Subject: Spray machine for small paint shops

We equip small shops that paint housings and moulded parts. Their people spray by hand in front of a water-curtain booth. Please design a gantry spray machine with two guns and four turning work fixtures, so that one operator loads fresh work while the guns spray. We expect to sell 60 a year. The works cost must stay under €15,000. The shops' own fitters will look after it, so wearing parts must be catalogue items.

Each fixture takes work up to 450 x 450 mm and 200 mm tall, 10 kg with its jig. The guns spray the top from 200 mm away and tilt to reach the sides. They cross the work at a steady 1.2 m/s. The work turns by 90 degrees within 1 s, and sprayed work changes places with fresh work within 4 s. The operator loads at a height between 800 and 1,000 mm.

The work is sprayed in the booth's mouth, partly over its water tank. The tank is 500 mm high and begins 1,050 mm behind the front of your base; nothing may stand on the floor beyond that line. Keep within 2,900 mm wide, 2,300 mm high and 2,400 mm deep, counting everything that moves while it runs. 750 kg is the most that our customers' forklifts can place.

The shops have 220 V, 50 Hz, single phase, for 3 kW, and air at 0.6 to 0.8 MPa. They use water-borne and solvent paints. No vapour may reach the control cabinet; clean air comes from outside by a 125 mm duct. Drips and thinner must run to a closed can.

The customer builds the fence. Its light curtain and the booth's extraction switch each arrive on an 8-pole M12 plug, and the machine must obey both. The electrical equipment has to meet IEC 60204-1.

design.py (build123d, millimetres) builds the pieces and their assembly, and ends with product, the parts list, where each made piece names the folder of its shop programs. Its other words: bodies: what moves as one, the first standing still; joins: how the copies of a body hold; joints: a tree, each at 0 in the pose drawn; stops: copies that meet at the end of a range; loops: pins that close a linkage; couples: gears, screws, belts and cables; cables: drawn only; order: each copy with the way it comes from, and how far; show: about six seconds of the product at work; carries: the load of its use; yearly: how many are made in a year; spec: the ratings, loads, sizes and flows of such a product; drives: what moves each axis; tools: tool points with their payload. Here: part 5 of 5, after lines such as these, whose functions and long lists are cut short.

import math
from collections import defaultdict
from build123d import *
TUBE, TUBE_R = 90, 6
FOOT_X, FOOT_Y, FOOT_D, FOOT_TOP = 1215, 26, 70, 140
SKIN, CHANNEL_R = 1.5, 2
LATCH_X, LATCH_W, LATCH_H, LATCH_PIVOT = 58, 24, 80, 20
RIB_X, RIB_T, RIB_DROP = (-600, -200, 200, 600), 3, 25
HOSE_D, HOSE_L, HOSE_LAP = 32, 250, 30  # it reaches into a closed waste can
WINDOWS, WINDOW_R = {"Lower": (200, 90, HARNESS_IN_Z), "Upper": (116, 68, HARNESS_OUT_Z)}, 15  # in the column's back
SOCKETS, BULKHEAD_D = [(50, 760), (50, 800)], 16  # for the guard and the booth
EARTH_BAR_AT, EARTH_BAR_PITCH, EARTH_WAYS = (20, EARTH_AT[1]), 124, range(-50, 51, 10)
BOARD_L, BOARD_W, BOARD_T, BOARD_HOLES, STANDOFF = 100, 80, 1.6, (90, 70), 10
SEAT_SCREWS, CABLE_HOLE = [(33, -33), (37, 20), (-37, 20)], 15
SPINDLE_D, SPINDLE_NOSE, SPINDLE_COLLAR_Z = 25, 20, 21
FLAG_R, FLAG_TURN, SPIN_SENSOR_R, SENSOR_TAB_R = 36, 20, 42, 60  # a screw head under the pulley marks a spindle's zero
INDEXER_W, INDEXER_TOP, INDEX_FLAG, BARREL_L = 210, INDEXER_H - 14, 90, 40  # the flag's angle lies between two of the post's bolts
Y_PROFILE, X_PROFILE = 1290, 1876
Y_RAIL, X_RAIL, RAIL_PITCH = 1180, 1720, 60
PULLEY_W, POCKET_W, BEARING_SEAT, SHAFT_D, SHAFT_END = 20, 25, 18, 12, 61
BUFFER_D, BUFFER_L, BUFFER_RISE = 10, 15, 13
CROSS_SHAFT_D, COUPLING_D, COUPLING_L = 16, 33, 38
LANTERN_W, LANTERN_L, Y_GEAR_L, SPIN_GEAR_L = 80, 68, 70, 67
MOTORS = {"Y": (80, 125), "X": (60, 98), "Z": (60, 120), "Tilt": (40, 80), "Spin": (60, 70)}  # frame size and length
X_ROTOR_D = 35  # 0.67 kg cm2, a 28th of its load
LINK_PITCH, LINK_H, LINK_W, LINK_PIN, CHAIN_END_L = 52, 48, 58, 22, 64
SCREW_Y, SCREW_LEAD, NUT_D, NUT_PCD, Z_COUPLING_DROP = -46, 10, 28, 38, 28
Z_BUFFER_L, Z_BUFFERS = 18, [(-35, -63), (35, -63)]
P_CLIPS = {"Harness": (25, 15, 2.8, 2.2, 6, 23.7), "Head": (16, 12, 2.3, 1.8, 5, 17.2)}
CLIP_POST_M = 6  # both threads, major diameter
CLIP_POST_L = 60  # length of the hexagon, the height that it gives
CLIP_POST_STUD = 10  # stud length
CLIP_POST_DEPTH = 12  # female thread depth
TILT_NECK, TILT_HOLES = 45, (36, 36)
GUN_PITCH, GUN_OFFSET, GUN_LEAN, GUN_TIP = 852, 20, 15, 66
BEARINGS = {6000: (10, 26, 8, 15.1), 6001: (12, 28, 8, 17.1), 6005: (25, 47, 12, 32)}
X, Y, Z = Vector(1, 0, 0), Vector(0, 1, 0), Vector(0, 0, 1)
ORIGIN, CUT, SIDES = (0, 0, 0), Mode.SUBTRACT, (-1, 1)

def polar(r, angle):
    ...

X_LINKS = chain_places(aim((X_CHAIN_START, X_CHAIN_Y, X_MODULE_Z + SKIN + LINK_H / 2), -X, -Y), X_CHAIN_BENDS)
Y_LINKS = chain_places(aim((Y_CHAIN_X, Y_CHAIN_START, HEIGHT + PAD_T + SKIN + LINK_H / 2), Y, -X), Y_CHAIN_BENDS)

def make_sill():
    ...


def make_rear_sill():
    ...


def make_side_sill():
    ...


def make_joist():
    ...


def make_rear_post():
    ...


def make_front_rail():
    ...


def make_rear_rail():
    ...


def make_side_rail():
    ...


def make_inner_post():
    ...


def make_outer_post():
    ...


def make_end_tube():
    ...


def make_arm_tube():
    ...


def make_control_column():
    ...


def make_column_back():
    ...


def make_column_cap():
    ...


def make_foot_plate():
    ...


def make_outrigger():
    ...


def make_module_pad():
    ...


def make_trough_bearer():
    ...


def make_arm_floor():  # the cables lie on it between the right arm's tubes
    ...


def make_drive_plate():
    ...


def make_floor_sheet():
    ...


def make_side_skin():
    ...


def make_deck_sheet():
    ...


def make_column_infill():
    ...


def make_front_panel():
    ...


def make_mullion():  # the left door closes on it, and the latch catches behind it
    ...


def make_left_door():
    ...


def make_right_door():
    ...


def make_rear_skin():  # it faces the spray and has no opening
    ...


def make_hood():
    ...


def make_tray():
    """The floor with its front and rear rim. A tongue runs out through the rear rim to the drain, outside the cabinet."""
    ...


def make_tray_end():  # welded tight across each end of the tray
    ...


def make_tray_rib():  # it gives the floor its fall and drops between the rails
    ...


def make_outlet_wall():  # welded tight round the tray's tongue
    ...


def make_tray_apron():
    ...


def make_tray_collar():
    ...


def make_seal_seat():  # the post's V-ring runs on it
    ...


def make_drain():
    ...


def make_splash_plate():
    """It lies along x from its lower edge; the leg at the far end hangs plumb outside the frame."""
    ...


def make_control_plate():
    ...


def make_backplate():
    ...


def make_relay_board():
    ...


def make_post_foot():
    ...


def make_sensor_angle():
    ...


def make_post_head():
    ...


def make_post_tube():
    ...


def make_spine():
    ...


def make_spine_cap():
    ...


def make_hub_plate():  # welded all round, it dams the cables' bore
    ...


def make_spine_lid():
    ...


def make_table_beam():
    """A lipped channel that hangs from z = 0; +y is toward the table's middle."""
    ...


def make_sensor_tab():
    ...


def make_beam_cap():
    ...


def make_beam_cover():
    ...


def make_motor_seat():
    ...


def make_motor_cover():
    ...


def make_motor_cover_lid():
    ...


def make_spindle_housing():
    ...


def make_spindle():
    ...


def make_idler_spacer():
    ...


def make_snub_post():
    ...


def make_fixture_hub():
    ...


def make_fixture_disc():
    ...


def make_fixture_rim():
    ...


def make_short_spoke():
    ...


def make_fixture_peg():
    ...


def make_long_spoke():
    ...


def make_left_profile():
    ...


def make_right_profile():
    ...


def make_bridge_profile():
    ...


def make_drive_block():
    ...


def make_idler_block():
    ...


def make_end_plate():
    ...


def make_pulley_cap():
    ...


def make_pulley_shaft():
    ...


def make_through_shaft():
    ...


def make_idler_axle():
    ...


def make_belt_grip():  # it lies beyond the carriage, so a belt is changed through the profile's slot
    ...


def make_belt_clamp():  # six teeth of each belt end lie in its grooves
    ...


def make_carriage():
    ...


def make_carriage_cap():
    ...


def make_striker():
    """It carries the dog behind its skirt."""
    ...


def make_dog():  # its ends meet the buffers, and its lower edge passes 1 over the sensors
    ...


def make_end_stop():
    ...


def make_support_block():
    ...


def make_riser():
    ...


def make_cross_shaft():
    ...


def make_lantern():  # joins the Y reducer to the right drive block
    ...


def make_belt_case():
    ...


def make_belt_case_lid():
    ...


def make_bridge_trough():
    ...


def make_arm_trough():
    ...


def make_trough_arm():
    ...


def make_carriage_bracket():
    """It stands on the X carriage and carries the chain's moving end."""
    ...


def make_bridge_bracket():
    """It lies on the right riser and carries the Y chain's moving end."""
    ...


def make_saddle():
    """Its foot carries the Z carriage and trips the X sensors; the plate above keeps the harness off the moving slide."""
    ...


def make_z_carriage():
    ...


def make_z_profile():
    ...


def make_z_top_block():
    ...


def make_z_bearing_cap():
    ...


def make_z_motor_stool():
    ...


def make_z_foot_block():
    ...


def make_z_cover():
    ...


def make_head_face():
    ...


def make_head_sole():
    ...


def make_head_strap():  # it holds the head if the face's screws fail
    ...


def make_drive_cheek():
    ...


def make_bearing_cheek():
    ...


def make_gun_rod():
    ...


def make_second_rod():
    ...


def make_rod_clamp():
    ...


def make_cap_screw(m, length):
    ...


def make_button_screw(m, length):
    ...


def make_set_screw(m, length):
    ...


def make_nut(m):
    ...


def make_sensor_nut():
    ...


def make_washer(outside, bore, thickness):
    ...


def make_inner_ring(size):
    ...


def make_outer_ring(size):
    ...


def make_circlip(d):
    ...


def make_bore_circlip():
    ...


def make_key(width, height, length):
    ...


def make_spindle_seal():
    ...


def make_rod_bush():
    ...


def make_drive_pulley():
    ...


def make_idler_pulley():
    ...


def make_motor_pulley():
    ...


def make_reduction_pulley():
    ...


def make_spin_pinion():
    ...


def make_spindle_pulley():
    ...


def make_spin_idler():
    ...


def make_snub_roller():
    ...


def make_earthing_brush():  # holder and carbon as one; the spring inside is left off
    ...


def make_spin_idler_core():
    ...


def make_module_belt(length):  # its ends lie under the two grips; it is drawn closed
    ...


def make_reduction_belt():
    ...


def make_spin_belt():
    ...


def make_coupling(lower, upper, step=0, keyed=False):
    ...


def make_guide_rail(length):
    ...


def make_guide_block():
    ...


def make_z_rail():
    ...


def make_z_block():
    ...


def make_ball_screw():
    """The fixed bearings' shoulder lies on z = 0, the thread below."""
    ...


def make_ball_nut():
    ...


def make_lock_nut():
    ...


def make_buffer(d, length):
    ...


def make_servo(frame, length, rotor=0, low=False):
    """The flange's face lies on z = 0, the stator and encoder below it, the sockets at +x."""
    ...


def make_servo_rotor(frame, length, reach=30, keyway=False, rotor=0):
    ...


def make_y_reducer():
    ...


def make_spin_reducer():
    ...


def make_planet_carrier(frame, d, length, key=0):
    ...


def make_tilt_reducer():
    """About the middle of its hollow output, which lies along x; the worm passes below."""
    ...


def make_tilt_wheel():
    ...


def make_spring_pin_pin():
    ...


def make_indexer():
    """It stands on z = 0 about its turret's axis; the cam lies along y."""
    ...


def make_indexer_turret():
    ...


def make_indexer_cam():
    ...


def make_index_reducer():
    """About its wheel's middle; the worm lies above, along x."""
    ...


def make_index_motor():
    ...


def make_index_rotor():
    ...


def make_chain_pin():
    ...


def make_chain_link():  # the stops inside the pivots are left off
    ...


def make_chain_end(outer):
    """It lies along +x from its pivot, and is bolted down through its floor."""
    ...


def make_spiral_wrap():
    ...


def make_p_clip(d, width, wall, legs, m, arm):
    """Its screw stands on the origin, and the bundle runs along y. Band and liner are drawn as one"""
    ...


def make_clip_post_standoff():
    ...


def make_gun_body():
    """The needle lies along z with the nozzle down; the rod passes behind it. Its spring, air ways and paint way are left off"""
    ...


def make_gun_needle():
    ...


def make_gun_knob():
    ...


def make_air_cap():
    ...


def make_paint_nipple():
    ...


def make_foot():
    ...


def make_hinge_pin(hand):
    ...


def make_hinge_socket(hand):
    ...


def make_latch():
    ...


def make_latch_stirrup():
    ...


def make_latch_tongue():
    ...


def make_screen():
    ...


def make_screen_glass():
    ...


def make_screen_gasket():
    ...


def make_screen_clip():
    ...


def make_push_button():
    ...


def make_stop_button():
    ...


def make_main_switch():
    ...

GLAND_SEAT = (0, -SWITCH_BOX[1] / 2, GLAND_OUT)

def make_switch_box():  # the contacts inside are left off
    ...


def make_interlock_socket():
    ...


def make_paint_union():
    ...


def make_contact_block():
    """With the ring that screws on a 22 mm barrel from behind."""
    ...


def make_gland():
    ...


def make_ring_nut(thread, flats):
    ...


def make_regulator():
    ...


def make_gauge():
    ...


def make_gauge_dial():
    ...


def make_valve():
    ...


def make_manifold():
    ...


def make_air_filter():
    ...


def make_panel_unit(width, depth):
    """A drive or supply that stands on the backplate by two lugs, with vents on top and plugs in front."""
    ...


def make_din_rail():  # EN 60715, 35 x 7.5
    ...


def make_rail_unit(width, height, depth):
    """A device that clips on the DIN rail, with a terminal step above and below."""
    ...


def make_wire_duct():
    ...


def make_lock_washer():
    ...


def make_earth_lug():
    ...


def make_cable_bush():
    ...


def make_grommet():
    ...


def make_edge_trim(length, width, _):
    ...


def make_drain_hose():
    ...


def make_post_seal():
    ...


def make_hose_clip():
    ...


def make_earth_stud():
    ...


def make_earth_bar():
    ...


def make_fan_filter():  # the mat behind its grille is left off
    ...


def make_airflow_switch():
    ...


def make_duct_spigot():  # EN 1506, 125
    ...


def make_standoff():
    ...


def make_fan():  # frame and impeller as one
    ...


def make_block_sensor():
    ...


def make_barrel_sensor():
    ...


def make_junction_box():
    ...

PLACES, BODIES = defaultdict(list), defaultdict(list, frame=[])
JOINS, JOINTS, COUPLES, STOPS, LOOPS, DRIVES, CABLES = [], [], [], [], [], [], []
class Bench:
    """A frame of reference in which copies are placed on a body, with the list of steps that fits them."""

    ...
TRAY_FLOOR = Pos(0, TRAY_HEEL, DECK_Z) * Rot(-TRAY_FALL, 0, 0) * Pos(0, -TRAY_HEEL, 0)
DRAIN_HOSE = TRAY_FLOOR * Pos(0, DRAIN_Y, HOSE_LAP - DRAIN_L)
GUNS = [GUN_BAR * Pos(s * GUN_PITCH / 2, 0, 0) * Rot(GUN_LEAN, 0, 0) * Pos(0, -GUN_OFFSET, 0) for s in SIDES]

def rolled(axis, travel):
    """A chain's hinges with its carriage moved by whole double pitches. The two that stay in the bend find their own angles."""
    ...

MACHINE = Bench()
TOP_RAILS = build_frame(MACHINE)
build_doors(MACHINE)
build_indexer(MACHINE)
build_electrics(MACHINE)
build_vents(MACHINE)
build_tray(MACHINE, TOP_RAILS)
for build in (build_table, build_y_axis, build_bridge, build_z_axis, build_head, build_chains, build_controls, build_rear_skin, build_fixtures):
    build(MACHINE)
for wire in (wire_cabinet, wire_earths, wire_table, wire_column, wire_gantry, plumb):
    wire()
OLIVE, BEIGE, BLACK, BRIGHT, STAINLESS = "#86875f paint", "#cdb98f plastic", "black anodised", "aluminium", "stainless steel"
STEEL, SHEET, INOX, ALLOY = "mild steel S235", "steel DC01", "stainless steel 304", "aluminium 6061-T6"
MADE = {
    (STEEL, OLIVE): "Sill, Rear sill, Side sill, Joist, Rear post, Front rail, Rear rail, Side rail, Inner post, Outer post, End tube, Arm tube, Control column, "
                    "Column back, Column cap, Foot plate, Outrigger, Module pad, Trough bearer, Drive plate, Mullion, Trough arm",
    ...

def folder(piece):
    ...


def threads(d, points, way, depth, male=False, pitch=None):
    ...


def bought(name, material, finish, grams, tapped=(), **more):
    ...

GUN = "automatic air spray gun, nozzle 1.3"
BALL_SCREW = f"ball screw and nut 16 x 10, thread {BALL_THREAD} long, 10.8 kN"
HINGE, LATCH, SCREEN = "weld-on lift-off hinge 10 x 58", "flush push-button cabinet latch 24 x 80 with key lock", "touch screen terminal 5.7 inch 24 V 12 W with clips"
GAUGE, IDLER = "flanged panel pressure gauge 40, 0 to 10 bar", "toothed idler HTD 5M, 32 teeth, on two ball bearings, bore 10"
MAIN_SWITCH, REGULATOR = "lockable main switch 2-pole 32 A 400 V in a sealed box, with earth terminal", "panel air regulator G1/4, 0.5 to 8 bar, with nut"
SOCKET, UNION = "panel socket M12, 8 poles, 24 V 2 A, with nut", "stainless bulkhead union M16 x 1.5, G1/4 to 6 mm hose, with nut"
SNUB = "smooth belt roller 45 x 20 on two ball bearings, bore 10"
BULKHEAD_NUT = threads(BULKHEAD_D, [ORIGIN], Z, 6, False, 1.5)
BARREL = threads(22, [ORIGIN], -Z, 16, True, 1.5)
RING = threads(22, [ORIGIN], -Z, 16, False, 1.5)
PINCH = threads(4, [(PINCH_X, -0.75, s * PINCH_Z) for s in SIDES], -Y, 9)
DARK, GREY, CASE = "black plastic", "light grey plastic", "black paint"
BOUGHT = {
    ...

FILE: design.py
    "Ball nut": bought(BALL_SCREW, "bearing steel", "grey steel", 241, threads(16, [(0, 0, 10)], -Z, 57, False, SCREW_LEAD)),
    "Lock nut": bought("bearing lock nut M12 x 1", "steel", "blackened steel", 9, threads(12, [ORIGIN], Z, 8, False, 1)),
    "Z buffer": bought("rubber buffer 12 x 18 with M4 stud", "rubber", "black rubber", 4, threads(4, [ORIGIN], -Z, 8, True)),
    "Stop buffer": bought("rubber buffer 10 x 15 with M4 stud", "rubber", "black rubber", 3, threads(4, [ORIGIN], -Z, 8, True)),
    "Jaw coupling": bought("flexible jaw clamp coupling 33 x 38, bores 12 and 16, keyways, 16 N m, 32 N m peak", "aluminium", BRIGHT, 68, PINCH),
    # Rigid ends raise the cross shaft's whirling speed to about 1100 rpm; it runs at 600.
    "Shaft coupling": bought("rigid clamp coupling 33 x 38, bores 12 and 16, keyways", "steel", "zinc steel", 190, PINCH),
    "Screw coupling": bought("flexible clamp coupling 33 x 38, bores 10 and 14", "aluminium", BRIGHT, 72, PINCH),
    "Drive pulley": bought("timing pulley HTD 5M, 30 teeth, 15 mm belt, bore 12, keyway", "aluminium", BRIGHT, 80, threads(4, [(0, 6, 0)], Y, 15)),
    "Idler pulley": bought("idler pulley HTD 5M, 30 teeth, 15 mm belt, bearing seats 28", "aluminium", BRIGHT, 58),
    "Motor pulley": bought("timing pulley HTD 3M, 24 teeth, 15 mm belt, bore 14, with hub", "steel", "steel", 52, threads(4, [(7, 0, 13)], X, 6) + threads(4, [(0, 7, 13)], Y, 6)),
    "Reduction pulley": bought("timing pulley HTD 3M, 54 teeth, 15 mm belt, bore 12, keyway", "aluminium", BRIGHT, 90, threads(4, [(0, 6, 0)], Y, 18)),
    "Spin pinion": bought("timing pulley HTD 5M, 32 teeth, 15 mm belt, bore 14, keyway", "aluminium", BRIGHT, 98, threads(4, [(0, 7, 14)], Y, 6)),
    "Spindle pulley": bought("timing pulley HTD 5M, 60 teeth, 15 mm belt, bore 25, keyway, one M6 hole in the web", "aluminium", BRIGHT, 350, threads(6, [(*polar(FLAG_R, FLAG_TURN), -PULLEY_W / 2)], Z, 14)),
    "Spin idler": bought(IDLER, "aluminium", BRIGHT, 85),
    "Spin idler core": bought(IDLER, "steel", "steel", 25),
    "Snub roller": bought(SNUB, "aluminium", BRIGHT, 72),
    "Snub roller core": bought(SNUB, "steel", "steel", 25),
    **{piece: bought(f"timing belt {kind}", "rubber", "black rubber", grams, flexible=True) for piece, kind, grams in (
        ("X belt", "HTD 5M, 15 wide, steel cords, open, 3905 long", 235), ("Y belt", "HTD 5M, 15 wide, steel cords, open, 2735 long", 165),
        ("Spin belt", "HTD 5M, 15 wide, endless, 2350 long", 125), ("Reduction belt", "HTD 3M, 15 wide, endless, 300 long", 11))},
    **{f"{name} ring {size}": {"bought": f"BEARING {size}"} for size in BEARINGS for name in ("Inner", "Outer")},
    "Shaft circlip": bought("shaft circlip DIN 471 12 x 1, groove 11.5 x 1.1", "spring steel", "blackened steel", 0.5, flexible=True),
    "Bore circlip": bought("bore circlip DIN 472 28 x 1.2, groove 29.4 x 1.3", "spring steel", "blackened steel", 1.8, flexible=True),
    "Spindle circlip": bought("shaft circlip DIN 471 25 x 1.2, groove 23.9 x 1.3", "spring steel", "blackened steel", 1.8, flexible=True),
    "Pulley key": bought("parallel key DIN6885 A 4 x 4 x 16, steel C45", "steel C45", "bright steel", 1.9),
    "Tilt pin": bought("slotted spring pin ISO 8752 4 x 24, heavy duty, 11.24 kN", "spring steel", "oiled spring steel", 1.411),
    "Spindle key": bought("parallel key DIN6885 A 8 x 7 x 20, steel C45", "steel C45", "bright steel", 8),
    "Spindle seal": bought("rotary shaft seal 30 x 47 x 7, type AS, fkm", "rubber FKM", "black rubber", 15),
    "Earthing brush": bought("earthing brush, spring-loaded carbon 5 in a brass holder M8 x 1", "brass", "brass", 14, threads(8, [ORIGIN], Z, 8, True, 1)),
    "Post seal": bought("V-ring rotary shaft seal V-140 L, fkm", "rubber FKM", "black rubber", 35),
    "Rod bush": bought("flanged sintered bush 12 x 18 x 8", "sintered bronze", "bronze", 15),
    **{f"Washer M{m}": {"bought": f"ISO7089 M{m}"} for m in (4, 10)},
    "Sensor nut": {"bought": "ISO4035 M8x1"},
    **{f"{axis} chain {part}": bought(f"cable chain 48 x 58, pitch 52, {len(links) - 1} links, with pivoting end brackets and strain relief combs", "PA6", finish, grams)
       for axis, links in (("X", X_LINKS), ("Y", Y_LINKS))
       for part, finish, grams in (("link", DARK, 40), ("anchor", DARK, 45), ("driver", DARK, 45), ("pin", "#c89628 plastic", 2))},
    "Spiral wrap": bought("spiral cable wrap 36", "LDPE", "#c9d2dc plastic", 110),
    **{f"{name} clip": bought(f"rubber-lined P-clip DIN 3016, {d} x {width}, M{m}", "steel", "zinc steel", grams)
       for (name, (d, width, _, _, m, _)), grams in zip(P_CLIPS.items(), (20, 9))},
    "Clip post": bought("male-female hexagon standoff M6 x 60 + 10, 10 across flats, brass", "brass", "brass", 43.78,
                        threads(CLIP_POST_M, [(0, 0, -1.5)], -Z, CLIP_POST_STUD - 1.5, True) + threads(CLIP_POST_M, [(0, 0, CLIP_POST_L)], -Z, CLIP_POST_DEPTH)),
    "Gun body": bought(GUN, "aluminium", BRIGHT, 260, threads(6, [(0, GUN_OFFSET + 6, 0)], Y, 10)),
    "Gun needle": bought(GUN, "stainless steel", STAINLESS, 30),
    "Gun knob": bought(GUN, "brass", "chrome", 80),
    "Air cap": bought(GUN, "brass", "chrome", 65),
    "Paint nipple": bought(GUN, "brass", "brass", 25),
    "Foot": bought("steel levelling foot M16 x 100, base 70, 800 kg", "steel", "zinc steel", 480, threads(16, [(0, 0, 40)], Z, FOOT_TOP - 40, True)),
    **{f"{hand} hinge {part}": bought(f"{HINGE}, {hand.lower()} hand", STEEL, OLIVE, 20) for hand in ("Left", "Right") for part in ("pin", "socket")},
    "Latch": bought(LATCH, "zinc", "chrome", 110, threads(4, [(0, -LATCH_PIVOT, -6)], -Z, 11)),
    "Latch stirrup": bought(LATCH, "steel", "zinc steel", 12),
    "Latch tongue": bought(LATCH, "steel", "zinc steel", 26),
    "Screen": bought(SCREEN, "ABS", "#55535a plastic", 950),
    "Screen glass": bought(SCREEN, "glass", "#7d8890 plastic", 45),
    "Screen gasket": bought(SCREEN, "rubber NBR", "black rubber", 10),
    "Screen clip": bought(SCREEN, "steel", "zinc steel", 10),
    **{f"{name} {part}": bought(f"{kind}, 22 mm, with screw-on block of two contacts, 24 V 3 A", "PA6", *more)
       for name, kind, finish in (("Start", "green push button", "green plastic"), ("Pause", "red push button", "#a01828 plastic"), ("Stop", "emergency stop button, twist release", "red plastic"))
       for part, *more in (("button", finish, 18, BARREL), ("contacts", GREY, 32, RING))},
    "Earth lug": bought("earth ring cable lug M4 for 2.5 mm2", "copper", "zinc steel", 1.5),
    "Lock washer": bought("toothed lock washer 4.3 x 8 for the earth screw", "spring steel", "zinc steel", 0.1),
    **{piece: bought(f"earth weld stud M4 x 10, ISO 13918 PT, {grade}", material, "steel", 0.9, threads(4, [(0, 0, 2)], Z, 8, True))
       for piece, grade, material in (("Earth stud", "steel 4.8", STEEL), ("Stainless earth stud", "stainless A2", INOX))},
    "Earth bar": bought(f"earth terminal bar, {len(EARTH_WAYS)} ways", "brass", "brass", 125),
    **{f"{name} grommet": bought("snap-in rubber grommet for a 20 mm hole, 20 x 15, 4 mm panel", "rubber", "black rubber", 3.3, flexible=True) for name in ("Air", "Mains")},
    **{f"{name} edge trim": bought("clip-on grommet strip for 4 mm sheet", "rubber", "black rubber", 15, flexible=True) for name in WINDOWS},
    "Drain hose": bought("hose 25 x 32, solvent-proof", "rubber FKM", "black rubber", 155),
    "Hose clip": bought("worm-drive hose clip 25 to 40, DIN 3017", "stainless steel", STAINLESS, 13),
    "Fan filter": bought("filter grille 120 x 120 with mat", "ABS", DARK, 45),
    "Duct spigot": bought("flanged duct spigot 125 x 45", "steel", "zinc steel", 195),
    "Airflow switch": bought("airflow switch in a finger guard 120 x 120, 24 V 0.5 A", "ABS", DARK, 55),
    "Motor cable bush": bought(f"push-in cable grommet for a {CABLE_HOLE} mm hole", "rubber NBR", "black rubber", 0.6),
    "Main switch": bought(MAIN_SWITCH, "PA6", "red plastic", 40),
    "Main switch box": bought(MAIN_SWITCH, "PC", GREY, 330, threads(20, [GLAND_SEAT], Y, 12, False, 1.5)),
    "Gland": bought("cable gland M20 x 1.5, cable 7 to 13 mm", "PA6", DARK, 12, threads(20, [ORIGIN], -Z, 9, True, 1.5)),
    "Interlock socket": bought(SOCKET, "brass", "chrome", 22, threads(BULKHEAD_D, [ORIGIN], -Z, 12, True, 1.5)),
    "Socket nut": bought(SOCKET, "brass", "chrome", 6, BULKHEAD_NUT),
    "Paint union": bought(UNION, "stainless steel", STAINLESS, 42, threads(BULKHEAD_D, [ORIGIN], -Z, 10, True, 1.5)),
    "Union nut": bought(UNION, "stainless steel", STAINLESS, 10, BULKHEAD_NUT),
    "Regulator": bought(REGULATOR, "aluminium", DARK, 170, threads(30, [ORIGIN], Z, 10, True, 1.5)),
    "Regulator nut": bought(REGULATOR, "acetal (POM)", DARK, 4, threads(30, [ORIGIN], Z, 6, False, 1.5)),
    "Gauge": bought(GAUGE, "steel", CASE, 80),
    "Gauge dial": bought(GAUGE, "aluminium", "white paint", 5),
    "Valve": bought("pneumatic solenoid valve 3/2, G1/8, 24 V DC 3 W, closed at rest", "aluminium", BRIGHT, 106),
    "Manifold": bought("air manifold, one inlet, six push-in outlets", "aluminium", BRIGHT, 55),
    "Air filter": bought("compressed air filter G1/4 with lockable venting shut-off and bracket, 10 bar", "aluminium", "grey paint", 220),
    "Large servo drive": bought("servo drive 220 V for 1 kW, 7 A, 21 A peak, safe torque off", "PC", GREY, 1500),
    "Servo drive": bought("servo drive 220 V for up to 400 W, 2.8 A, 9 A peak, safe torque off", "PC", GREY, 900),
    "Inverter": bought("frequency inverter 220 V for 0.4 kW, 2.5 A, safe torque off, brake output, two limit inputs", "PC", "dark grey plastic", 1000),

    "Power supply": bought("enclosed power supply 24 V 150 W, 6.5 A", "aluminium", BRIGHT, 480),
    "DIN rail": bought("DIN rail 35 x 7.5", "steel", "zinc steel", 175),
    "Breaker": bought("circuit breaker 2-pole C20, 230 V", "PA6", "white plastic", 230),
    "Contactor": bought("contactor 25 A with mirror contact, coil 24 V", "PA6", GREY, 480),
    "Safety relay": bought("two-channel safety relay 24 V, feedback loop, instant and delayed outputs", "PA6", "yellow plastic", 200),
    "Control fuse": bought("rail fuse holder 10 x 38 with fuse 4 A, 230 V", "PA6", "white plastic", 60),
    "PLC": bought("PLC 24 V, six pulse axes, 36 inputs, 24 outputs, protected sensor supply", "PA6", "dark grey plastic", 650),
    "Terminal row": bought("row of rail terminals 32 A with earth terminal", "PA6", GREY, 160),
    "Wire duct": bought("slotted wire duct 30 x 50", "PVC", GREY, 420),
    "Standoff": bought("hexagon standoff M3 x 10, male and female", "brass", "brass", 2, threads(3, [ORIGIN], -Z, 6, True) + threads(3, [(0, 0, STANDOFF)], -Z, 7)),
    "Fan": bought("axial fan 120 x 120 x 25, 24 V 4 W, 135 m3/h", "PBT", DARK, 170),
    "Block sensor": bought("inductive proximity sensor, block, 2.5 mm on any metal, 24 V", "PBT", DARK, 15),
    "Barrel sensor": bought("inductive proximity sensor M8 x 1, 2 mm, 24 V", "brass", "chrome", 14, threads(8, [ORIGIN], Z, BARREL_L, True, 1)),
    "Junction box": bought("sensor junction box, six ports, 24 V", "PBT", DARK, 90),
    **{piece: {"bought": f"{standard} {piece.split()[-1]}"} for piece in PLACES
       for kind, standard in (("Cap screw", "ISO4762"), ("Button screw", "ISO7380"), ("Set screw", "ISO4026"), ("Nut M", "ISO10511")) if piece.startswith(kind)},
}


def spray_cycle():
    """The table swaps stations under the raised guns, which then zigzag over the work; it turns a quarter between strokes."""
    step = -2 * LINK_PITCH
    show = [{"move": {"Z": 60, **rolled("X", 0), **rolled("Y", 0)}, "seconds": 0.5}, {"move": {"index": 180}, "seconds": 3.3},
            {"move": {"Z": -130, "tilt": -15}, "seconds": 1}]
    for turns, stroke in enumerate(([(1, 0), (2, 0), (3, 0), (4, 1)], [(3, 1), (2, 1), (1, 1), (0, 2)]), 1):
        show += [{"move": {**rolled("X", i * step), **rolled("Y", j * step)}, "seconds": 0.15, "steady": True} for i, j in stroke]
        show.append({"move": {"front spin": 90 * turns, "rear spin": 90 * turns, "tilt": -15 * (turns + 1)}, "seconds": 0.8})
    return show


def copies(piece, shape):
    return [place * shape for place in PLACES[piece]]


if __name__ == "__main__":
    assembly = Compound(children=[
        *copies("Sill", make_sill()),  # Sill
        *copies("Side sill", make_side_sill()),  # Side sill
        *copies("Rear sill", make_rear_sill()),  # Rear sill
        *copies("Joist", make_joist()),  # Joist
        *copies("Foot plate", make_foot_plate()),  # Foot plate
        *copies("Outrigger", make_outrigger()),  # Outrigger
        *copies("Floor sheet", make_floor_sheet()),  # Floor sheet
        *copies("Drive plate", make_drive_plate()),  # Drive plate
        *copies("Outer post", make_outer_post()),  # Outer post
        *copies("Inner post", make_inner_post()),  # Inner post
        *copies("End tube", make_end_tube()),  # End tube
        *copies("Column infill", make_column_infill()),  # Column infill
        *copies("Control column", make_control_column()),  # Control column
        *copies("Column back", make_column_back()),  # Column back
        *copies("Column cap", make_column_cap()),  # Column cap
        *copies("Rear post", make_rear_post()),  # Rear post
        *copies("Front rail", make_front_rail()),  # Front rail
        *copies("Rear rail", make_rear_rail()),  # Rear rail
        *copies("Side rail", make_side_rail()),  # Side rail
        *copies("Side skin", make_side_skin()),  # Side skin
        *copies("Deck sheet", make_deck_sheet()),  # Deck sheet
        *copies("Front panel", make_front_panel()),  # Front panel
        *copies("Mullion", make_mullion()),  # Mullion
        *copies("Arm tube", make_arm_tube()),  # Arm tube
        *copies("Module pad", make_module_pad()),  # Module pad
        *copies("Arm floor", make_arm_floor()),  # Arm floor
        *copies("Trough bearer", make_trough_bearer()),  # Trough bearer
        *copies("Arm trough", make_arm_trough()),  # Arm trough
        *copies("Left door", make_left_door()),  # Left door
        *copies("Right door", make_right_door()),  # Right door
        *copies("Sensor angle", make_sensor_angle()),  # Sensor angle
        *copies("Post foot", make_post_foot()),  # Post foot
        *copies("Post tube", make_post_tube()),  # Post tube
        *copies("Post head", make_post_head()),  # Post head
        *copies("Backplate", make_backplate()),  # Backplate
        *copies("Relay board", make_relay_board()),  # Relay board
        *copies("Tray", make_tray()),  # Tray
        *copies("Tray end", make_tray_end()),  # Tray end
        *copies("Tray rib", make_tray_rib()),  # Tray rib
        *copies("Outlet wall", make_outlet_wall()),  # Outlet wall
        *copies("Tray apron", make_tray_apron()),  # Tray apron
        *copies("Tray collar", make_tray_collar()),  # Tray collar
        *copies("Seal seat", make_seal_seat()),  # Seal seat
        *copies("Drain", make_drain()),  # Drain
        *copies("Splash plate", make_splash_plate()),  # Splash plate
        *copies("Spine", make_spine()),  # Spine
        *copies("Hub plate", make_hub_plate()),  # Hub plate
        *copies("Table beam", make_table_beam()),  # Table beam
        *copies("Sensor tab", make_sensor_tab()),  # Sensor tab
        *copies("Beam cap", make_beam_cap()),  # Beam cap
        *copies("Motor seat", make_motor_seat()),  # Motor seat
        *copies("Motor cover", make_motor_cover()),  # Motor cover
        *copies("Motor cover lid", make_motor_cover_lid()),  # Motor cover lid
        *copies("Spindle housing", make_spindle_housing()),  # Spindle housing
        *copies("Spindle", make_spindle()),  # Spindle
        *copies("Idler spacer", make_idler_spacer()),  # Idler spacer
        *copies("Snub post", make_snub_post()),  # Snub post
        *copies("Beam cover", make_beam_cover()),  # Beam cover
        *copies("Spine lid", make_spine_lid()),  # Spine lid
        *copies("Spine cap", make_spine_cap()),  # Spine cap
        *copies("Right profile", make_right_profile()),  # Right profile
        *copies("Bright drive block", make_drive_block()),  # Bright drive block
        *copies("Through shaft", make_through_shaft()),  # Through shaft
        *copies("Bright idler block", make_idler_block()),  # Bright idler block
        *copies("Idler axle", make_idler_axle()),  # Idler axle
        *copies("Bright end plate", make_end_plate()),  # Bright end plate
        *copies("Belt clamp", make_belt_clamp()),  # Belt clamp
        *copies("Carriage", make_carriage()),  # Carriage
        *copies("Belt grip", make_belt_grip()),  # Belt grip
        *copies("Carriage cap", make_carriage_cap()),  # Carriage cap
        *copies("Pulley cap", make_pulley_cap()),  # Pulley cap
        *copies("Striker", make_striker()),  # Striker
        *copies("Dog", make_dog()),  # Dog
        *copies("End stop", make_end_stop()),  # End stop
        *copies("Support block", make_support_block()),  # Support block
        *copies("Left profile", make_left_profile()),  # Left profile
        *copies("Pulley shaft", make_pulley_shaft()),  # Pulley shaft
        *copies("Cross shaft", make_cross_shaft()),  # Cross shaft
        *copies("Lantern", make_lantern()),  # Lantern
        *copies("Riser", make_riser()),  # Riser
        *copies("Bridge bracket", make_bridge_bracket()),  # Bridge bracket
        *copies("Bridge profile", make_bridge_profile()),  # Bridge profile
        *copies("Black drive block", make_drive_block()),  # Black drive block
        *copies("Black idler block", make_idler_block()),  # Black idler block
        *copies("Black end plate", make_end_plate()),  # Black end plate
        *copies("Bridge trough", make_bridge_trough()),  # Bridge trough
        *copies("Trough arm", make_trough_arm()),  # Trough arm
        *copies("Belt case", make_belt_case()),  # Belt case
        *copies("Belt case lid", make_belt_case_lid()),  # Belt case lid
        *copies("Saddle", make_saddle()),  # Saddle
        *copies("Z profile", make_z_profile()),  # Z profile
        *copies("Z carriage", make_z_carriage()),  # Z carriage
        *copies("Z foot block", make_z_foot_block()),  # Z foot block
        *copies("Head face", make_head_face()),  # Head face
        *copies("Z top block", make_z_top_block()),  # Z top block
        *copies("Z bearing cap", make_z_bearing_cap()),  # Z bearing cap
        *copies("Z motor stool", make_z_motor_stool()),  # Z motor stool
        *copies("Z cover", make_z_cover()),  # Z cover
        *copies("Drive cheek", make_drive_cheek()),  # Drive cheek
        *copies("Bearing cheek", make_bearing_cheek()),  # Bearing cheek
        *copies("Head sole", make_head_sole()),  # Head sole
        *copies("Head strap", make_head_strap()),  # Head strap
        *copies("Gun rod", make_gun_rod()),  # Gun rod
        *copies("Rod clamp", make_rod_clamp()),  # Rod clamp
        *copies("Second rod", make_second_rod()),  # Second rod
        *copies("Carriage bracket", make_carriage_bracket()),  # Carriage bracket
        *copies("Control plate", make_control_plate()),  # Control plate
        *copies("Rear skin", make_rear_skin()),  # Rear skin
        *copies("Hood", make_hood()),  # Hood
        *copies("Fixture hub", make_fixture_hub()),  # Fixture hub
        *copies("Fixture disc", make_fixture_disc()),  # Fixture disc
        *copies("Short spoke", make_short_spoke()),  # Short spoke
        *copies("Fixture rim", make_fixture_rim()),  # Fixture rim
        *copies("Long spoke", make_long_spoke()),  # Long spoke
        *copies("Fixture peg", make_fixture_peg()),  # Fixture peg
        *copies("Left hinge pin", make_hinge_pin(-1)),  # Left hinge pin
        *copies("Right hinge pin", make_hinge_pin(1)),  # Right hinge pin
        *copies("Foot", make_foot()),  # Foot
        *copies("Earth stud", make_earth_stud()),  # Earth stud
        *copies("Lock washer", make_lock_washer()),  # Lock washer
        *copies("Earth lug", make_earth_lug()),  # Earth lug
        *copies("Left hinge socket", make_hinge_socket(-1)),  # Left hinge socket
        *copies("Right hinge socket", make_hinge_socket(1)),  # Right hinge socket
        *copies("Latch", make_latch()),  # Latch
        *copies("Latch stirrup", make_latch_stirrup()),  # Latch stirrup
        *copies("Latch tongue", make_latch_tongue()),  # Latch tongue
        *copies("Indexer", make_indexer()),  # Indexer
        *copies("Indexer turret", make_indexer_turret()),  # Indexer turret
        *copies("Indexer cam", make_indexer_cam()),  # Indexer cam
        *copies("Index reducer", make_index_reducer()),  # Index reducer
        *copies("Index motor", make_index_motor()),  # Index motor
        *copies("Index rotor", make_index_rotor()),  # Index rotor
        *copies("Barrel sensor", make_barrel_sensor()),  # Barrel sensor
        *copies("Sensor nut", make_sensor_nut()),  # Sensor nut
        *copies("Clip post", make_clip_post_standoff()),  # Clip post
        *copies("Harness clip", make_p_clip(*P_CLIPS["Harness"])),  # Harness clip
        *copies("Head clip", make_p_clip(*P_CLIPS["Head"])),  # Head clip
        *copies("Large servo drive", make_panel_unit(65, 165)),  # Large servo drive
        *copies("Servo drive", make_panel_unit(45, 145)),  # Servo drive
        *copies("Inverter", make_panel_unit(68, 130)),  # Inverter
        *copies("Power supply", make_panel_unit(97, 32)),  # Power supply
        *copies("DIN rail", make_din_rail()),  # DIN rail
        *copies("Wire duct", make_wire_duct()),  # Wire duct
        *copies("Earth bar", make_earth_bar()),  # Earth bar
        *copies("Breaker", make_rail_unit(36, 82, 75)),  # Breaker
        *copies("Contactor", make_rail_unit(45, 78, 90)),  # Contactor
        *copies("Safety relay", make_rail_unit(23, 100, 115)),  # Safety relay
        *copies("Control fuse", make_rail_unit(18, 80, 64)),  # Control fuse
        *copies("PLC", make_rail_unit(150, 90, 85)),  # PLC
        *copies("Terminal row", make_rail_unit(90, 56, 50)),  # Terminal row
        *copies("Standoff", make_standoff()),  # Standoff
        *copies("Stainless earth stud", make_earth_stud()),  # Stainless earth stud
        *copies("Drain hose", make_drain_hose()),  # Drain hose
        *copies("Hose clip", make_hose_clip()),  # Hose clip
        *copies("Post seal", make_post_seal()),  # Post seal
        *copies("Spin reducer", make_spin_reducer()),  # Spin reducer
        *copies("Spin carrier", make_planet_carrier(60, 14, SPIN_GEAR_L, 5)),  # Spin carrier
        *copies("Spin motor", make_servo(*MOTORS["Spin"], low=True)),  # Spin motor
        *copies("Spin rotor", make_servo_rotor(*MOTORS["Spin"])),  # Spin rotor
        *copies("Spin pinion", make_spin_pinion()),  # Spin pinion
        *copies("Motor cable bush", make_cable_bush()),  # Motor cable bush
        *copies("Inner ring 6005", make_inner_ring(6005)),  # Inner ring 6005
        *copies("Outer ring 6005", make_outer_ring(6005)),  # Outer ring 6005
        *copies("Spindle seal", make_spindle_seal()),  # Spindle seal
        *copies("Spindle key", make_key(8, 7, 20)),  # Spindle key
        *copies("Spindle pulley", make_spindle_pulley()),  # Spindle pulley
        *copies("Spindle circlip", make_circlip(SPINDLE_D)),  # Spindle circlip
        *copies("Spin idler", make_spin_idler()),  # Spin idler
        *copies("Spin idler core", make_spin_idler_core()),  # Spin idler core
        *copies("Snub roller", make_snub_roller()),  # Snub roller
        *copies("Snub roller core", make_spin_idler_core()),  # Snub roller core
        *copies("Washer M10", make_washer(20, 10.5, 2)),  # Washer M10
        *copies("Spin belt", make_spin_belt()),  # Spin belt
        *copies("Earthing brush", make_earthing_brush()),  # Earthing brush
        *copies("Y rail", make_guide_rail(Y_RAIL)),  # Y rail
        *copies("Y block", make_guide_block()),  # Y block
        *copies("Bore circlip", make_bore_circlip()),  # Bore circlip
        *copies("Drive pulley", make_drive_pulley()),  # Drive pulley
        *copies("Pulley key", make_key(4, 4, 16)),  # Pulley key
        *copies("Inner ring 6001", make_inner_ring(6001)),  # Inner ring 6001
        *copies("Outer ring 6001", make_outer_ring(6001)),  # Outer ring 6001
        *copies("Shaft circlip", make_circlip(SHAFT_D)),  # Shaft circlip
        *copies("Idler pulley", make_idler_pulley()),  # Idler pulley
        *copies("Y belt", make_module_belt(Y_PROFILE)),  # Y belt
        *copies("Block sensor", make_block_sensor()),  # Block sensor
        *copies("Stop buffer", make_buffer(BUFFER_D, BUFFER_L)),  # Stop buffer
        *copies("Shaft coupling", make_coupling(SHAFT_D, CROSS_SHAFT_D, keyed=True)),  # Shaft coupling
        *copies("Jaw coupling", make_coupling(SHAFT_D, CROSS_SHAFT_D, keyed=True)),  # Jaw coupling
        *copies("Y reducer", make_y_reducer()),  # Y reducer
        *copies("Y carrier", make_planet_carrier(80, CROSS_SHAFT_D, Y_GEAR_L, 5)),  # Y carrier
        *copies("Y motor", make_servo(*MOTORS["Y"])),  # Y motor
        *copies("Y rotor", make_servo_rotor(*MOTORS["Y"])),  # Y rotor
        *copies("X rail", make_guide_rail(X_RAIL)),  # X rail
        *copies("X block", make_guide_block()),  # X block
        *copies("X belt", make_module_belt(X_PROFILE)),  # X belt
        *copies("Junction box", make_junction_box()),  # Junction box
        *copies("Reduction pulley", make_reduction_pulley()),  # Reduction pulley
        *copies("X motor", make_servo(*MOTORS["X"], X_ROTOR_D)),  # X motor
        *copies("X rotor", make_servo_rotor(*MOTORS["X"], keyway=True, rotor=X_ROTOR_D)),  # X rotor
        *copies("Motor pulley", make_motor_pulley()),  # Motor pulley
        *copies("Washer M4", make_washer(9, 4.3, 0.8)),  # Washer M4
        *copies("Reduction belt", make_reduction_belt()),  # Reduction belt
        *copies("Z rail", make_z_rail()),  # Z rail
        *copies("Z block", make_z_block()),  # Z block
        *copies("Ball screw", make_ball_screw()),  # Ball screw
        *copies("Ball nut", make_ball_nut()),  # Ball nut
        *copies("Inner ring 6000", make_inner_ring(6000)),  # Inner ring 6000
        *copies("Outer ring 6000", make_outer_ring(6000)),  # Outer ring 6000
        *copies("Z buffer", make_buffer(12, Z_BUFFER_L)),  # Z buffer
        *copies("Lock nut", make_lock_nut()),  # Lock nut
        *copies("Screw coupling", make_coupling(10, 14, -3)),  # Screw coupling
        *copies("Z motor", make_servo(*MOTORS["Z"])),  # Z motor
        *copies("Z rotor", make_servo_rotor(*MOTORS["Z"])),  # Z rotor
        *copies("Tilt reducer", make_tilt_reducer()),  # Tilt reducer
        *copies("Tilt wheel", make_tilt_wheel()),  # Tilt wheel
        *copies("Tilt pin", make_spring_pin_pin()),  # Tilt pin
        *copies("Tilt motor", make_servo(*MOTORS["Tilt"])),  # Tilt motor
        *copies("Tilt rotor", make_servo_rotor(*MOTORS["Tilt"], TILT_NECK + 20)),  # Tilt rotor
        *copies("Rod bush", make_rod_bush()),  # Rod bush
        *copies("Gun body", make_gun_body()),  # Gun body
        *copies("Gun needle", make_gun_needle()),  # Gun needle
        *copies("Gun knob", make_gun_knob()),  # Gun knob
        *copies("Air cap", make_air_cap()),  # Air cap
        *copies("Paint nipple", make_paint_nipple()),  # Paint nipple
        *copies("Y chain anchor", make_chain_end(False)),  # Y chain anchor
        *copies("Y chain link", make_chain_link()),  # Y chain link
        *copies("Y chain pin", make_chain_pin()),  # Y chain pin
        *copies("Y chain driver", make_chain_end(True)),  # Y chain driver
        *copies("X chain anchor", make_chain_end(False)),  # X chain anchor
        *copies("X chain link", make_chain_link()),  # X chain link
        *copies("X chain pin", make_chain_pin()),  # X chain pin
        *copies("X chain driver", make_chain_end(True)),  # X chain driver
        *copies("Spiral wrap", make_spiral_wrap()),  # Spiral wrap
        *copies("Lower edge trim", make_edge_trim(*WINDOWS["Lower"])),  # Lower edge trim
        *copies("Upper edge trim", make_edge_trim(*WINDOWS["Upper"])),  # Upper edge trim
        *copies("Air grommet", make_grommet()),  # Air grommet
        *copies("Mains grommet", make_grommet()),  # Mains grommet
        *copies("Interlock socket", make_interlock_socket()),  # Interlock socket
        *copies("Socket nut", make_ring_nut(BULKHEAD_D, 19)),  # Socket nut
        *copies("Paint union", make_paint_union()),  # Paint union
        *copies("Union nut", make_ring_nut(BULKHEAD_D, 22)),  # Union nut
        *copies("Valve", make_valve()),  # Valve
        *copies("Manifold", make_manifold()),  # Manifold
        *copies("Air filter", make_air_filter()),  # Air filter
        *copies("Screen", make_screen()),  # Screen
        *copies("Screen gasket", make_screen_gasket()),  # Screen gasket
        *copies("Screen glass", make_screen_glass()),  # Screen glass
        *copies("Screen clip", make_screen_clip()),  # Screen clip
        *copies("Start button", make_push_button()),  # Start button
        *copies("Start contacts", make_contact_block()),  # Start contacts
        *copies("Pause button", make_push_button()),  # Pause button
        *copies("Pause contacts", make_contact_block()),  # Pause contacts
        *copies("Stop button", make_stop_button()),  # Stop button
        *copies("Stop contacts", make_contact_block()),  # Stop contacts
        *copies("Regulator", make_regulator()),  # Regulator
        *copies("Regulator nut", make_ring_nut(30, 35)),  # Regulator nut
        *copies("Gauge", make_gauge()),  # Gauge
        *copies("Gauge dial", make_gauge_dial()),  # Gauge dial
        *copies("Fan filter", make_fan_filter()),  # Fan filter
        *copies("Fan", make_fan()),  # Fan
        *copies("Duct spigot", make_duct_spigot()),  # Duct spigot
        *copies("Airflow switch", make_airflow_switch()),  # Airflow switch
        *copies("Gland", make_gland()),  # Gland
        *copies("Main switch", make_main_switch()),  # Main switch
        *copies("Main switch box", make_switch_box()),  # Main switch box
        *copies("Button screw M3x16", make_button_screw(3, 16)),  # Button screw M3x16
        *copies("Button screw M3x6", make_button_screw(3, 6)),  # Button screw M3x6
        *copies("Button screw M3x8", make_button_screw(3, 8)),  # Button screw M3x8
        *copies("Button screw M4x10", make_button_screw(4, 10)),  # Button screw M4x10
        *copies("Button screw M4x12", make_button_screw(4, 12)),  # Button screw M4x12
        *copies("Button screw M4x16", make_button_screw(4, 16)),  # Button screw M4x16
        *copies("Button screw M4x20", make_button_screw(4, 20)),  # Button screw M4x20
        *copies("Button screw M4x8", make_button_screw(4, 8)),  # Button screw M4x8
        *copies("Cap screw M10x30", make_cap_screw(10, 30)),  # Cap screw M10x30
        *copies("Cap screw M10x40", make_cap_screw(10, 40)),  # Cap screw M10x40
        *copies("Cap screw M10x70", make_cap_screw(10, 70)),  # Cap screw M10x70
        *copies("Cap screw M3x10", make_cap_screw(3, 10)),  # Cap screw M3x10
        *copies("Cap screw M3x12", make_cap_screw(3, 12)),  # Cap screw M3x12
        *copies("Cap screw M3x25", make_cap_screw(3, 25)),  # Cap screw M3x25
        *copies("Cap screw M3x8", make_cap_screw(3, 8)),  # Cap screw M3x8
        *copies("Cap screw M4x12", make_cap_screw(4, 12)),  # Cap screw M4x12
        *copies("Cap screw M4x16", make_cap_screw(4, 16)),  # Cap screw M4x16
        *copies("Cap screw M4x25", make_cap_screw(4, 25)),  # Cap screw M4x25
        *copies("Cap screw M4x30", make_cap_screw(4, 30)),  # Cap screw M4x30
        *copies("Cap screw M4x35", make_cap_screw(4, 35)),  # Cap screw M4x35
        *copies("Cap screw M4x40", make_cap_screw(4, 40)),  # Cap screw M4x40
        *copies("Cap screw M5x12", make_cap_screw(5, 12)),  # Cap screw M5x12
        *copies("Cap screw M5x16", make_cap_screw(5, 16)),  # Cap screw M5x16
        *copies("Cap screw M5x20", make_cap_screw(5, 20)),  # Cap screw M5x20
        *copies("Cap screw M5x25", make_cap_screw(5, 25)),  # Cap screw M5x25
        *copies("Cap screw M5x35", make_cap_screw(5, 35)),  # Cap screw M5x35
        *copies("Cap screw M5x40", make_cap_screw(5, 40)),  # Cap screw M5x40
        *copies("Cap screw M6x12", make_cap_screw(6, 12)),  # Cap screw M6x12
        *copies("Cap screw M6x16", make_cap_screw(6, 16)),  # Cap screw M6x16
        *copies("Cap screw M6x20", make_cap_screw(6, 20)),  # Cap screw M6x20
        *copies("Cap screw M6x35", make_cap_screw(6, 35)),  # Cap screw M6x35
        *copies("Cap screw M6x40", make_cap_screw(6, 40)),  # Cap screw M6x40
        *copies("Cap screw M6x80", make_cap_screw(6, 80)),  # Cap screw M6x80
        *copies("Cap screw M8x25", make_cap_screw(8, 25)),  # Cap screw M8x25
        *copies("Nut M10", make_nut(10)),  # Nut M10
        *copies("Nut M4", make_nut(4)),  # Nut M4
        *copies("Set screw M4x12", make_set_screw(4, 12)),  # Set screw M4x12
        *copies("Set screw M4x6", make_set_screw(4, 6)),  # Set screw M4x6
        *copies("Set screw M4x8", make_set_screw(4, 8)),  # Set screw M4x8
        *copies("Set screw M6x10", make_set_screw(6, 10)),  # Set screw M6x10
        *copies("Set screw M6x8", make_set_screw(6, 8)),  # Set screw M6x8
    ])

product = {
    "name": "XYZ gantry spray machine with rotating fixtures",
    "yearly": 60,
    "pieces": {**{piece: {"folder": folder(piece), "material": material, "finish": finish} for (material, finish), names in MADE.items() for piece in names.split(", ")}, **BOUGHT},
    "bodies": dict(BODIES),
    "joins": JOINS,
    "joints": JOINTS,
    "stops": STOPS,
    "loops": LOOPS,
    "couples": COUPLES,
    "drives": DRIVES,
    "tools": [{"on": f"Air cap-{k + 1}", "at": Bench(place).point((0, 0, -GUN_TIP)), "payload_kg": 1} for k, place in enumerate(GUNS)],
    "carries": [{"on": [f"Fixture disc-{k}" for k in range(1, 5)], "newtons": 400}],  # 10 kg on each fixture
    # Mains, 220 V 14 A: 3 x 2.5 mm2 through the gland to the main switch on the control column, then to the C20 breaker; its earth core goes to the earth bar.
    # Earth, 2.5 mm2 from that bar to a lug of their own: backplate, frame, rear skin, both doors, tray, table, bridge, Z slide and gun bar.
    #   Brushes under the spindles earth the fixtures through the table.
    # Drive bus, 220 V 12 A: breaker, two contactors in series, terminal row, then 2.5 mm2 to each drive.
    # Stop relay: its two channels pass the stop button and the upper socket, which takes the booth's extraction switch and stop button. When they open,
    #   the drives brake and the relay board loses its 24 V: the Z brake closes and the triggers vent. After 0.5 s it opens the six servo drives' safe
    #   torque off and both contactors. The start button resets it through their mirror contacts, once the airflow switch has seen 3 minutes' purge.
    # Guard relay: its two channels come from the lower socket, which takes the light curtain in the cell's fence before the loading side. With that
    #   broken or unplugged, or the stop relay open, the PLC holds the near fixtures and the inverter ramps the table down; after 0.5 s the relay opens
    #   its safe torque off, and the index brake closes. The release button outside the fence, on two free poles of that socket, resets the relay,
    #   and the PLC swings the table once for each reset.
    # Control, 24 V 6.5 A from the supply behind the breaker and a 4 A fuse, 3.2 A used: PLC, screen, safety relays, contactor coils, curtain, fan, relay board.
    # Motors, each with a power cable of 4 x 0.75 mm2 and an encoder cable, from the drives counted from the left:
    #   Y 1 kW (drive 1, 21 A peak) by the column harness; X and Z 400 W and tilt 100 W (drives 2 to 4, 9 A peak) by the gantry harness;
    #   front and rear spin 200 W (drives 5 and 6) by the table harness; index 400 W and its brake from the inverter by one cable of six cores.
    # Relay board, switched by three PLC outputs: Z brake 0.3 A by the gantry harness, two trigger valves 0.13 A by the column harness.
    # PLC inputs: both safety relays, airflow switch, start, pause and three Y sensors (column harness), five X sensors by the junction box and three
    #   Z sensors (gantry harness), two spin sensors (table harness), two station sensors and the cam's dwell sensor. The inner X limits stop X unless
    #   the middle Z sensor is on, and beyond them Z cannot rise off it. The table's two overtravel sensors go to the inverter's limit inputs.
    "cables": CABLES,
    "order": MACHINE.steps,
    "show": spray_cycle(),
    "spec": {"grams": 680000, "volts": 220, "watts": 3000,
             "flows": [{"of": "water", "bar": 0, "in": Bench(TRAY_FLOOR).point((RIB_X[0], TUBE, SKIN + 4)), "out": Bench(DRAIN_HOSE).point((0, 0, 3 - HOSE_L)), "bore": 18}]},
}
